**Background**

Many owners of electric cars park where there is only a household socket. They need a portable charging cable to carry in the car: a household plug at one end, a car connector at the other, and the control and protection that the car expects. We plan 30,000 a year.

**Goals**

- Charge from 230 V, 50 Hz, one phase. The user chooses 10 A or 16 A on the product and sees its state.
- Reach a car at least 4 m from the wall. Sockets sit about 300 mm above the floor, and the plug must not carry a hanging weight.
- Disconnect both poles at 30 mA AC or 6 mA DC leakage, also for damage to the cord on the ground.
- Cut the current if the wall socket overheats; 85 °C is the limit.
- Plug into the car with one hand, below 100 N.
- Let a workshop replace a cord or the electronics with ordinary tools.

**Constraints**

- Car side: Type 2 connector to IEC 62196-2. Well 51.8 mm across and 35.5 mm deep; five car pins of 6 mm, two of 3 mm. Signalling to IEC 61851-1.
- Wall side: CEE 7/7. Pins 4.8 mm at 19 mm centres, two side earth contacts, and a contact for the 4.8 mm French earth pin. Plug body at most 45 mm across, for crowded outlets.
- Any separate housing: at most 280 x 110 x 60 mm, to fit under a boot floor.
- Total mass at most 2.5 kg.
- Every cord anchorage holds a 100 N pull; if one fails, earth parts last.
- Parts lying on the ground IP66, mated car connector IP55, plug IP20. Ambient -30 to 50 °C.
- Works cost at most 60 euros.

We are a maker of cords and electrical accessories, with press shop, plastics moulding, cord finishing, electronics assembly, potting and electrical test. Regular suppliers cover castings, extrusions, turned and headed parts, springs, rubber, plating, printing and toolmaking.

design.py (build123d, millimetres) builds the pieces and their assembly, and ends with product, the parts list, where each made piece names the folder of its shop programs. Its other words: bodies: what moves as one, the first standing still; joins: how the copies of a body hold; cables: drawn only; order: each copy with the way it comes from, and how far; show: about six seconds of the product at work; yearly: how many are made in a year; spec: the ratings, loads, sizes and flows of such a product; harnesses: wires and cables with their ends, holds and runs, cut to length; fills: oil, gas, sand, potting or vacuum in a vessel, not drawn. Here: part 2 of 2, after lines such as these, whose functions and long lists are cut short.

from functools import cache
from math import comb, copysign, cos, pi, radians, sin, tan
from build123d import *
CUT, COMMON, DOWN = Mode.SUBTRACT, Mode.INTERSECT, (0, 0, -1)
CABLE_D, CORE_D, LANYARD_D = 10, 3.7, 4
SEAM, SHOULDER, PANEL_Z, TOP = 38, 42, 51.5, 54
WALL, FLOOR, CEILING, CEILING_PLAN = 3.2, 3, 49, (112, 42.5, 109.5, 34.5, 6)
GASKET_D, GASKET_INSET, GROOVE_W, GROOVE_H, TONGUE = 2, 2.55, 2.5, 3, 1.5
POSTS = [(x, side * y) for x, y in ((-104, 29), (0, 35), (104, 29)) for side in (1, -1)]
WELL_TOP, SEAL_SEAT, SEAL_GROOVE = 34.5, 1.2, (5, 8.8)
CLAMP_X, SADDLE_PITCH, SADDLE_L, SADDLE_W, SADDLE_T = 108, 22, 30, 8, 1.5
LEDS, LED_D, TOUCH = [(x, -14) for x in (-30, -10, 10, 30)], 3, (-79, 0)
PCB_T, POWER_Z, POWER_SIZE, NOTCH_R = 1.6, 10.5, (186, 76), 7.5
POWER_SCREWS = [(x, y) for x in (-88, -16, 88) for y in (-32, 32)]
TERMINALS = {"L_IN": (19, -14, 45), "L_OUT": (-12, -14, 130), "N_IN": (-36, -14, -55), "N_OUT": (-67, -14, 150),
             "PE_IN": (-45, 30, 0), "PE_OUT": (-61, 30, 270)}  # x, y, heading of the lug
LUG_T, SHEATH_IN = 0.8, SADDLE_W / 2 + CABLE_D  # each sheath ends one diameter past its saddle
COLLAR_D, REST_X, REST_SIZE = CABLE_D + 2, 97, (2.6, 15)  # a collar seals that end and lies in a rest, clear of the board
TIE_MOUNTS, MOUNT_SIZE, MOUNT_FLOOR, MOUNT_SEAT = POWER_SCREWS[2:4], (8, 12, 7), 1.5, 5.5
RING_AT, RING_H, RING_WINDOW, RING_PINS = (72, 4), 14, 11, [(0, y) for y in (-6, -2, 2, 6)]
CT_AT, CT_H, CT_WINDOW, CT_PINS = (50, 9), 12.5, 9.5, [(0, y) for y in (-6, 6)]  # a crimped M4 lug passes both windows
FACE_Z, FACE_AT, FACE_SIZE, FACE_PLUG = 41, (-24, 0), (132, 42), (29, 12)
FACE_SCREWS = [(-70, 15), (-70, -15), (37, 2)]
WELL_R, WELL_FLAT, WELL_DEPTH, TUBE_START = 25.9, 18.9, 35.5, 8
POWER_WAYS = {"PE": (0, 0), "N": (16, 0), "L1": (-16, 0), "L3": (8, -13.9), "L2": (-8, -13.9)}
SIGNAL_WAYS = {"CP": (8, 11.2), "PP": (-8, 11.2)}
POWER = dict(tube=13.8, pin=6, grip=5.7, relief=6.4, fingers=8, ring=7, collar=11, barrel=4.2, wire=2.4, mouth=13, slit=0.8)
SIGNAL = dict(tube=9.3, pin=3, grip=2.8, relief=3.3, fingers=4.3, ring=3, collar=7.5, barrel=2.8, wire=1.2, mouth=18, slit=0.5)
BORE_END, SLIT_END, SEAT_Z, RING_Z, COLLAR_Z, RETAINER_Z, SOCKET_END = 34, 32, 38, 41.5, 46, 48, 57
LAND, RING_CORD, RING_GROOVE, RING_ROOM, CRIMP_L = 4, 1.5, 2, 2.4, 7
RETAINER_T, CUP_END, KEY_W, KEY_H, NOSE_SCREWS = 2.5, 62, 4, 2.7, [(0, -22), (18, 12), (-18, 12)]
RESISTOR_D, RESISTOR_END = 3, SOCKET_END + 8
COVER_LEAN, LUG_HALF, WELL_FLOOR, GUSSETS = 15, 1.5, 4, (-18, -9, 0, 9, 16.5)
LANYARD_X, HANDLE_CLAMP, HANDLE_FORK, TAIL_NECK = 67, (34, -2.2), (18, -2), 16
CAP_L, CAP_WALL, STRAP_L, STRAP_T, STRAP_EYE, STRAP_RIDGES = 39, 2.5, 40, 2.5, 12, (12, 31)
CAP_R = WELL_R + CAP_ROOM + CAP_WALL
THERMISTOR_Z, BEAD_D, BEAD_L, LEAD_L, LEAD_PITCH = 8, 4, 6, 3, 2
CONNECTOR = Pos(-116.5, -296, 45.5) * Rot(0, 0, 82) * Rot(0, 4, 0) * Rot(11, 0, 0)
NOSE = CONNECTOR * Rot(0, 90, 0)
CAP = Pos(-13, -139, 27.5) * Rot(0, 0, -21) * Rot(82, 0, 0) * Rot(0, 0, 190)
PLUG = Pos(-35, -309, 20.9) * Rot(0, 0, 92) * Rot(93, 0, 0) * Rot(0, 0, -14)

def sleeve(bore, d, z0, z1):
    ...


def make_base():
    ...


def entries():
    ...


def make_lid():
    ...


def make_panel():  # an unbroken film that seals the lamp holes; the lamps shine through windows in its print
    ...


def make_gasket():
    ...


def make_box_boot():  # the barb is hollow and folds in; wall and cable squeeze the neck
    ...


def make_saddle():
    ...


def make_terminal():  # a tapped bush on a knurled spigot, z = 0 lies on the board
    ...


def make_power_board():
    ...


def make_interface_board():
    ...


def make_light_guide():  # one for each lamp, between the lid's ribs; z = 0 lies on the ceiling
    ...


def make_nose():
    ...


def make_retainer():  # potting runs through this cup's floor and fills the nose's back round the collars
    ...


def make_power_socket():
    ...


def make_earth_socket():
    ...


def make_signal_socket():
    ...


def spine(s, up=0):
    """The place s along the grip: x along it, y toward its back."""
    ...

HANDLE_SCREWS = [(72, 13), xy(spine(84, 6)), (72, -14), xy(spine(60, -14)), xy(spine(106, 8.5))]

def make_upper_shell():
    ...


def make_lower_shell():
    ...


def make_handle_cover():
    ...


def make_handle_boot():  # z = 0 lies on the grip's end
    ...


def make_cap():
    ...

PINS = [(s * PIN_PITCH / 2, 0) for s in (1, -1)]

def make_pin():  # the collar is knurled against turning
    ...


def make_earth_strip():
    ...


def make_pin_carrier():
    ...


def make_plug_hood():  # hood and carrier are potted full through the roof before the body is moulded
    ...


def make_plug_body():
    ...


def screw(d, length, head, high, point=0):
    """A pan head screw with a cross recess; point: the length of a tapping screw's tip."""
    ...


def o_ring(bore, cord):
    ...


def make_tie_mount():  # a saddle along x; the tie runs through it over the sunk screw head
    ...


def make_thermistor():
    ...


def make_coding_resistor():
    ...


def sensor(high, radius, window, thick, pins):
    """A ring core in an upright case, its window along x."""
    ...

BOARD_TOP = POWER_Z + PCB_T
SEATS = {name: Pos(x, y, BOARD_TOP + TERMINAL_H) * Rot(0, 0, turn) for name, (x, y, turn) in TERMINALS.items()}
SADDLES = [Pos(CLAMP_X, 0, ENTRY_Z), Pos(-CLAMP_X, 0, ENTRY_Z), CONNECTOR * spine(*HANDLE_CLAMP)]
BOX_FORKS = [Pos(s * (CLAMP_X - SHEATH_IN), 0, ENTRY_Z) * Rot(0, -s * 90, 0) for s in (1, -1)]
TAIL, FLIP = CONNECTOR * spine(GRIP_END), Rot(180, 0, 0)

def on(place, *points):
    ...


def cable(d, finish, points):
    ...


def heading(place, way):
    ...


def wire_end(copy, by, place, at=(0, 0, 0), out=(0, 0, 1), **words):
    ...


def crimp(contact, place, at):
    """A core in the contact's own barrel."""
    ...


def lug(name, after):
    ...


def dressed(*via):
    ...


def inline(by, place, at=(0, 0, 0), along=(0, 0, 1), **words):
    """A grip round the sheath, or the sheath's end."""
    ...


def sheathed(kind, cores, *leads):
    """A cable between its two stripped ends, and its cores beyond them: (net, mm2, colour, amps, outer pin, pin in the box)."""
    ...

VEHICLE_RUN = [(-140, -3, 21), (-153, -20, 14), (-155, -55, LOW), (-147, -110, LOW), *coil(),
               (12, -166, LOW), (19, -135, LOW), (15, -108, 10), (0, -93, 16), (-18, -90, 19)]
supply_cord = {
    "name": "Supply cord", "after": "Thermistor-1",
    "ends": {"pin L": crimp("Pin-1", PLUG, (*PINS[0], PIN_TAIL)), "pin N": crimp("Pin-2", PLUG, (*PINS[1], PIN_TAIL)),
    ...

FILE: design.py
# The sockets of L2 and L3 stay unwired; the earth barrel is bored for its core and the coding resistor's lead together
vehicle_cord = {
    "name": "Vehicle cord", "after": "Coding resistor-1",
    "ends": {**{way: crimp(contact, NOSE, (*(POWER_WAYS | SIGNAL_WAYS)[way], SOCKET_END)) for way, contact in (
                 ("L1", "Power socket-2"), ("N", "Power socket-1"), ("PE", "Earth socket-1"), ("CP", "Signal socket-1"))},
             "resistor": wire_end("Coding resistor-1", "lead", NOSE, (*SIGNAL_WAYS["PP"], RESISTOR_END)),
             "outer fork": inline("strip", CONNECTOR * spine(*HANDLE_FORK), along=(1, 0, 0), drawn="Sheath seal-1"),
             "box fork": inline("strip", BOX_FORKS[1], drawn="Sheath collar-2"),
             "J2": lug("L_OUT", "Box boot-2"), "J4": lug("N_OUT", "Box boot-2"), "J6": lug("PE_OUT", "Box boot-2"),
             "J8": {"board": "Power board-1", "ref": "J8", "after": "Saddle screw-1"}},
    "holds": {"saddle": inline("Saddle-2", SADDLES[1], along=(1, 0, 0)), "boot": inline("Box boot-2", entries()[1], (0, 0, 3.3)),
              "handle boot": inline("Handle boot-1", TAIL, (8, 0, 0), (1, 0, 0)), "handle saddle": inline("Saddle-3", SADDLES[2], along=(1, 0, 0))},
    "runs": [["box fork", SHEATH_IN, "saddle", 15, "boot", 3880, *VEHICLE_RUN, "handle boot"],
             ["handle boot", 93, *on(CONNECTOR * spine(84), (0, -4.5, 0)), "handle saddle", 16, "outer fork"],
             ["outer fork", 52, "L1"], ["outer fork", 52, "N"], ["outer fork", 53, "CP"], ["outer fork", 55, *on(CONNECTOR, (80, -8, 2)), "PE"],
             ["resistor", 28, *on(NOSE, (-5, 5, 71)), "PE"],
             dressed("box fork", 82, (-86, 0, 23.5), (-66, -2, 31.5), (-42, 1, 31.5), (-26, 2.5, 21.5), "J2"), ["box fork", 20, "J4"],
             dressed("box fork", 48, (-87, 0, 23.5), (-61, 0, 20), "J6"),
             ["box fork", 45, (-86, 2, 28), (-78, 6, 33), (-77, 14, 35), (-83, 13, 32), "J8"]],
    **sheathed("3x2.5+1x0.5 polyurethane charging cable", [
        ("L_OUT", 2.5, "brown", 16, "L1.1", "J2.1"), ("N_OUT", 2.5, "blue", 16, "N.1", "J4.1"), ("PE", 2.5, "green-yellow", 0, "PE.1", "J6.1"),
        ("CP", 0.5, "white", 0.012, "CP.1", "J8.1")], ["PE", "resistor.1", "PE.1", "AWG24 black", 0.005])}

# Pin to pin, and long enough for the lid to lie beside the base
LID_WIRES = [("+5V", "red", 0.04), ("GND", "black", 0.01), ("KEY", "white", 0.001), ("LAMP1", "orange", 0.01),
             ("LAMP2", "yellow", 0.01), ("LAMP3", "violet", 0.01), ("LAMP4", "grey", 0.01)]
lid_lead = {
    "name": "Lid lead", "after": "Post ring-1",
    "ends": {"power": {"board": "Power board-1", "ref": "J7"}, "face": {"board": "Interface board-1", "ref": "J1"}},
    "runs": [{"via": ["power", 100, (32, 29, 31), (16, 25, 33), (0, 22, 31), (-1, 14, 24), (12, 13, 21), (25, 12, 22), "face"], "cover": "grey sleeve"}],
    "wires": [[net, f"power.{k}", f"face.{k}", f"AWG26 {colour}", amps] for k, (net, colour, amps) in enumerate(LID_WIRES, 1)]}

EYE, ANCHOR = CAP * Pos(0, -CAP_R, CAP_L + STRAP_L), CONNECTOR * Pos(LANYARD_X, -30)
tether = [cable(LANYARD_D, "black rubber", [*on(EYE, (0, -2, 0), (0, 6, 2)), (-60, -229, 47), *on(ANCHOR, (0, -8, 0), (0, 2, 0))]),
          *[cable(7, "black rubber", on(place, (0, y0, 0), (0, y1, 0))) for place, y0, y1 in ((EYE, -2, -6), (ANCHOR, 2, 6))]]

if __name__ == "__main__":
    boot, saddle, terminal, mount, pin = make_box_boot(), make_saddle(), make_terminal(), make_tie_mount(), make_pin()
    guide, power_socket, signal_socket = make_light_guide(), make_power_socket(), make_signal_socket()
    case_screw, terminal_screw = screw(3, 10, 5.6, 2.4), screw(4, 6, 8, 3.1)
    short_screw, long_screw, clamp_screw = screw(2.9, 9.5, 5.5, 2.4, 2.3), screw(2.9, 13, 5.5, 2.4, 2.3), screw(3.5, 9.5, 6.6, 2.9, 2.8)
    insert, washer = sleeve(3, 4, -6, 0), sleeve(4.3, 9, 0, 0.5)
    post_ring, power_ring, signal_ring = (o_ring(bore, RING_CORD) for bore in (SEAL_GROOVE[0], POWER["ring"], SIGNAL["ring"]))
    assembly = Compound(children=[
        Location() * make_base(),  # Base-1
        Location() * make_lid(),  # Lid-1
        Pos(0, 0, PANEL_Z) * make_panel(),  # Panel-1
        Pos(0, 0, SEAM + GROOVE_H - GASKET_D / 2) * make_gasket(),  # Gasket-1
        *[place * boot for place in entries()],  # Box boot
        *[place * sleeve(CABLE_D, COLLAR_D, -8, 2) for place in BOX_FORKS],  # Sheath collar
        *[place * saddle for place in SADDLES],  # Saddle
        *[place * Pos(0, s * SADDLE_PITCH / 2, SADDLE_T) * clamp_screw for place in SADDLES for s in (1, -1)],  # Saddle screw
        *[Pos(x, y, SEAM) * FLIP * insert for x, y in POSTS],  # Insert
        *[Pos(x, y, SEAM - SEAL_SEAT / 2) * post_ring for x, y in POSTS],  # Post ring
        *[Pos(x, y, WELL_TOP) * FLIP * case_screw for x, y in POSTS],  # Case screw
        Pos(0, 0, POWER_Z) * make_power_board(),  # Power board-1
        *[Pos(x, y, BOARD_TOP) * mount for x, y in TIE_MOUNTS],  # Tie mount
        *[Pos(*at, BOARD_TOP + MOUNT_FLOOR * (at in TIE_MOUNTS)) * short_screw for at in POWER_SCREWS],  # Board screw
        *[Pos(x, y, BOARD_TOP) * terminal for x, y, _ in TERMINALS.values()],  # Terminal
        *[seat * Pos(0, 0, LUG_T) * washer for seat in SEATS.values()],  # Spring washer
        *[seat * Pos(0, 0, LUG_T + 0.5) * terminal_screw for seat in SEATS.values()],  # Terminal screw
        Pos(*RING_AT, BOARD_TOP) * sensor(RING_H, 13, RING_WINDOW, 12, RING_PINS),  # Residual current sensor-1
        Pos(*CT_AT, BOARD_TOP) * sensor(CT_H, 12, CT_WINDOW, 10, CT_PINS),  # Current transformer-1
        Pos(0, 0, FACE_Z - PCB_T) * make_interface_board(),  # Interface board-1
        *[Pos(x, y, FACE_Z - PCB_T) * FLIP * short_screw for x, y in FACE_SCREWS],  # Board screw
        *[Pos(x, y, CEILING) * guide for x, y in LEDS],  # Light guide
        Pos(*TOUCH, FACE_Z + 5) * Box(12, 12, 10),  # Touch foam-1
        NOSE * make_nose(),  # Nose-1
        NOSE * make_earth_socket(),  # Earth socket-1
        *[NOSE * Pos(*POWER_WAYS[way]) * power_socket for way in ("N", "L1", "L3", "L2")],  # Power socket
        *[NOSE * Pos(x, y) * signal_socket for x, y in SIGNAL_WAYS.values()],  # Signal socket
        *[NOSE * Pos(x, y, RING_Z + RING_GROOVE / 2) * power_ring for x, y in POWER_WAYS.values()],  # Power ring
        *[NOSE * Pos(x, y, RING_Z + RING_GROOVE / 2) * signal_ring for x, y in SIGNAL_WAYS.values()],  # Signal ring
        NOSE * make_retainer(),  # Retainer-1
        *[NOSE * Pos(x, y, RETAINER_Z + RETAINER_T) * short_screw for x, y in NOSE_SCREWS],  # Retainer screw
        NOSE * Pos(*SIGNAL_WAYS["PP"]) * make_coding_resistor(),  # Coding resistor-1
        CONNECTOR * make_upper_shell(),  # Upper shell-1
        CONNECTOR * make_lower_shell(),  # Lower shell-1
        CONNECTOR * make_handle_cover(),  # Handle cover-1
        *[CONNECTOR * Pos(x, y, -WELL_FLOOR) * FLIP * long_screw for x, y in HANDLE_SCREWS],  # Handle screw
        TAIL * Rot(0, 90, 0) * make_handle_boot(),  # Handle boot-1
        CONNECTOR * spine(*HANDLE_FORK) * Rot(0, 90, 0) * sleeve(CABLE_D, COLLAR_D, -6, 10),  # Sheath seal-1
        CAP * make_cap(),  # Cap-1
        PLUG * make_pin_carrier(),  # Pin carrier-1
        *[PLUG * Pos(x, y) * pin for x, y in PINS],  # Pin
        PLUG * make_earth_strip(),  # Earth strip-1
        PLUG * Pos(0, 0, THERMISTOR_Z) * make_thermistor(),  # Thermistor-1
        PLUG * make_plug_hood(),  # Plug hood-1
        PLUG * make_plug_body(),  # Plug body-1
    ])


def made(name, material, finish):
    return {name: {"folder": name.lower().replace(" ", "_"), "material": material, "finish": finish}}


def bought(name, what, material, finish, grams):
    return {name: {"bought": what, "material": material, "finish": finish, "grams": grams}}


def copies(name, first, last):
    return [f"{name}-{k}" for k in range(first, last + 1)]


def put(names, place=Location(), way=(0, 0, 1), travel=60):
    """A step of assembly, from this way in the frame of that place."""
    return {"put": names, "from": heading(place, way), "travel": travel}


SOLDERED = [*copies("Terminal", 1, 6), "Residual current sensor-1", "Current transformer-1"]
SOCKETS = ["Earth socket-1"] + copies("Power socket", 1, 4) + copies("Signal socket", 1, 2)
RINGS = copies("Power ring", 1, 5) + copies("Signal ring", 1, 2)

product = {
    "name": "Portable EV charging cable, Schuko to Type 2, 16 A",
    "yearly": 30000,
    "pieces": {
        **made("Base", "PC V0", "black plastic"), **made("Lid", "PC V0", "black plastic"),
        **made("Panel", "PC", "#e4e5e7 plastic"), **made("Gasket", "silicone", "grey rubber"),
        **made("Box boot", "TPE", "black plastic"), **made("Saddle", "stainless steel 304", "stainless steel"),
        **made("Power board", "FR4", "green plastic"), **made("Interface board", "FR4", "green plastic"),
        **made("Terminal", "brass C260", "tin"), **made("Light guide", "PC", "clear"),
        **made("Nose", "PA6-GF30 V0", "#38383a plastic"), **made("Retainer", "PA6-GF30 V0", "#38383a plastic"),
        **made("Power socket", "phosphor bronze", "silver"), **made("Signal socket", "phosphor bronze", "silver"),
        **made("Earth socket", "phosphor bronze", "silver"),
        **made("Upper shell", "PC V0", "black plastic"), **made("Lower shell", "PC V0", "black plastic"),
        **made("Handle cover", "PC V0", "black plastic"), **made("Handle boot", "TPE", "black rubber"),
        **made("Cap", "TPE", "black rubber"), **made("Pin carrier", "PBT-GF30 V0", "black plastic"),
        **made("Pin", "brass C260", "nickel"), **made("Earth strip", "brass C260", "nickel"),
        **made("Plug hood", "PBT-GF30 V0", "black plastic"), **made("Plug body", "TPU", "black plastic"),
        "Saddle screw": {"bought": "TAPPING 3.5x9.5"}, "Board screw": {"bought": "TAPPING 2.9x9.5"},
        "Retainer screw": {"bought": "TAPPING 2.9x9.5"}, "Handle screw": {"bought": "TAPPING 2.9x13"},
        "Case screw": {"bought": "ISO7045 M3x10"}, "Insert": {"bought": "INSERT M3x6"},
        "Terminal screw": {"bought": "ISO7045 M4x6"}, "Spring washer": {"bought": "DIN137 M4"},
        "Post ring": {"bought": "ORING 5x1.5"}, "Power ring": {"bought": "ORING 7x1.5"}, "Signal ring": {"bought": "ORING 3x1.5"},
        **bought("Tie mount", "screw-down saddle mount for cable ties 2.5 wide", "PA6 V0", "white plastic", 0.5),
        **bought("Residual current sensor", "residual current sensor 30 mA AC 6 mA DC, 5 V", "PBT-GF30 V0", "black plastic", 18),
        **bought("Current transformer", "current transformer 20 A 1000:1, 9.5 mm window", "PBT-GF30 V0", "black plastic", 15),
        # the foam is drawn free; the lid squeezes it to 8
        **bought("Touch foam", "conductive foam pad 12 x 12 x 10, self-adhesive", "foam", "grey rubber", 0.2),
        **bought("Thermistor", "NTC thermistor 10 k, insulated bead", "cast epoxy", "black plastic", 0.2),
        **bought("Sheath seal", "adhesive-lined heat-shrink breakout, 4 cores, 10 mm cable", "LDPE", "black rubber", 0.6),
        **bought("Sheath collar", "adhesive-lined heat-shrink tube 12/4, 10 mm long", "LDPE", "black rubber", 0.3),
        **bought("Coding resistor", "resistor 680 ohm 0.5 W in adhesive-lined heat-shrink, with one flying lead", "PVC", "black plastic", 0.3),
    },
    "joins": [
        *[[name, "Lid-1", "glue"] for name in ["Panel-1", *copies("Light guide", 1, 4)]], ["Touch foam-1", "Interface board-1", "glue"],
        *[[name, "Lid-1", "press"] for name in copies("Insert", 1, 6)],  # knurled and melted in
        *[[name, "Power board-1", "solder"] for name in SOLDERED],
        *[[name, "Base-1", "rests"] for name in copies("Sheath collar", 1, 2)],
        ["Coding resistor-1", "Signal socket-2", "crimp"],
        ["Thermistor-1", "Pin carrier-1", "glue"],
        *[["Pin carrier-1", name, "overmould"] for name in copies("Pin", 1, 2)],
        *[["Plug body-1", name, "overmould"] for name in ("Pin carrier-1", "Plug hood-1", "Earth strip-1")],
    ],
    # Each cord is finished at its outer end first, with boots, collar, seal and hood or retainer threaded on; head and plug are potted
    # once closed. Its lugs and housing then pass the wall's hole one by one, the boot is pushed home, and live and neutral are
    # threaded through the sensors. Carrier and plug body are moulded in place; connector, cap and plug are only laid down
    "order": [
        put(["Base-1"]), {"group": "power", "steps": [put(["Power board-1"]), put(SOLDERED)]},
        put(["@power"]), put(copies("Tie mount", 1, 2)), put(copies("Board screw", 1, 6)),
        {"group": "connector", "steps": [
            {"group": "head", "steps": [
                put(["Nose-1"]),
                {"group": "contacts", "steps": [put(SOCKETS), put(["Coding resistor-1"], NOSE), put(RINGS, NOSE, DOWN, 40)]},
                put(["@contacts"], NOSE), put(["Retainer-1"], NOSE), put(copies("Retainer screw", 1, 3), NOSE)]},
            put(["Lower shell-1"]), put(["@head"], CONNECTOR, travel=70), put(["Handle boot-1", "Sheath seal-1"], CONNECTOR),
            put(["Saddle-3"], CONNECTOR), put(copies("Saddle screw", 5, 6), CONNECTOR), put(["Upper shell-1"], CONNECTOR),
            put(["Handle cover-1"], CONNECTOR * Rot(0, 0, -COVER_LEAN), (0, 1, 0)), put(copies("Handle screw", 1, 5), CONNECTOR, DOWN)]},
        put(["@connector"], travel=100), put(["Cap-1"], travel=100),
        {"group": "plug", "steps": [
            put(copies("Pin", 1, 2)), put(["Pin carrier-1"], PLUG), put(["Earth strip-1"], PLUG, DOWN), put(["Thermistor-1"], PLUG),
            put(["Plug hood-1"], PLUG), put(["Plug body-1"], PLUG)]},
        put(["@plug"]),
        *[put([f"Box boot-{k}"], place, travel=35) for k, place in enumerate(entries(), 1)], put(copies("Sheath collar", 1, 2)),
        put(copies("Spring washer", 1, 6)), put(copies("Terminal screw", 1, 6)),
        put(copies("Saddle", 1, 2)), put(copies("Saddle screw", 1, 4)), put(copies("Post ring", 1, 6)),
        {"group": "lid", "steps": [
            put(["Lid-1"]), put(copies("Insert", 1, 6), way=DOWN), put(copies("Light guide", 1, 4), way=DOWN),
            {"group": "face", "steps": [put(["Interface board-1"]), put(["Touch foam-1"])]},
            put(["@face"], way=DOWN), put(copies("Board screw", 7, 9), way=DOWN), put(["Gasket-1"], way=DOWN), put(["Panel-1"])]},
        put(["@lid"]), put(copies("Case screw", 1, 6), way=DOWN),
    ],
    "show": [{"light": False, "seconds": 1}, {"light": True, "seconds": 2},
             {"light": False, "seconds": 0.5}, {"light": True, "seconds": 2.5}],
    # flame-retardant polyurethane; in the plug it also bears the melt's pressure and leads the pins' heat to the thermistor
    "fills": [{"in": name, "of": "potting", "litres": litres}
              for name, litres in (("Nose-1", 0.007), ("Retainer-1", 0.018), ("Pin carrier-1", 0.007), ("Plug hood-1", 0.008))],
    # IP66 is the box's; the connector is IP55 when mated and the plug IP20; the house's breaker clears the fault current
    "spec": {"volts": 230, "amps": 16, "hz": 50, "watts": 3680, "watts_lost": 5, "ka": 1.5, "ip": 66,
             "mates": [["Nose-1", "type 2 female", on(NOSE, (0, 0, TUBE_START))[0], heading(NOSE, DOWN)],
                       ["Pin carrier-1", "CEE 7/7 plug"]]},
    "bodies": {"frame": []},
    "harnesses": [supply_cord, vehicle_cord, lid_lead],
    "cables": tether,
}
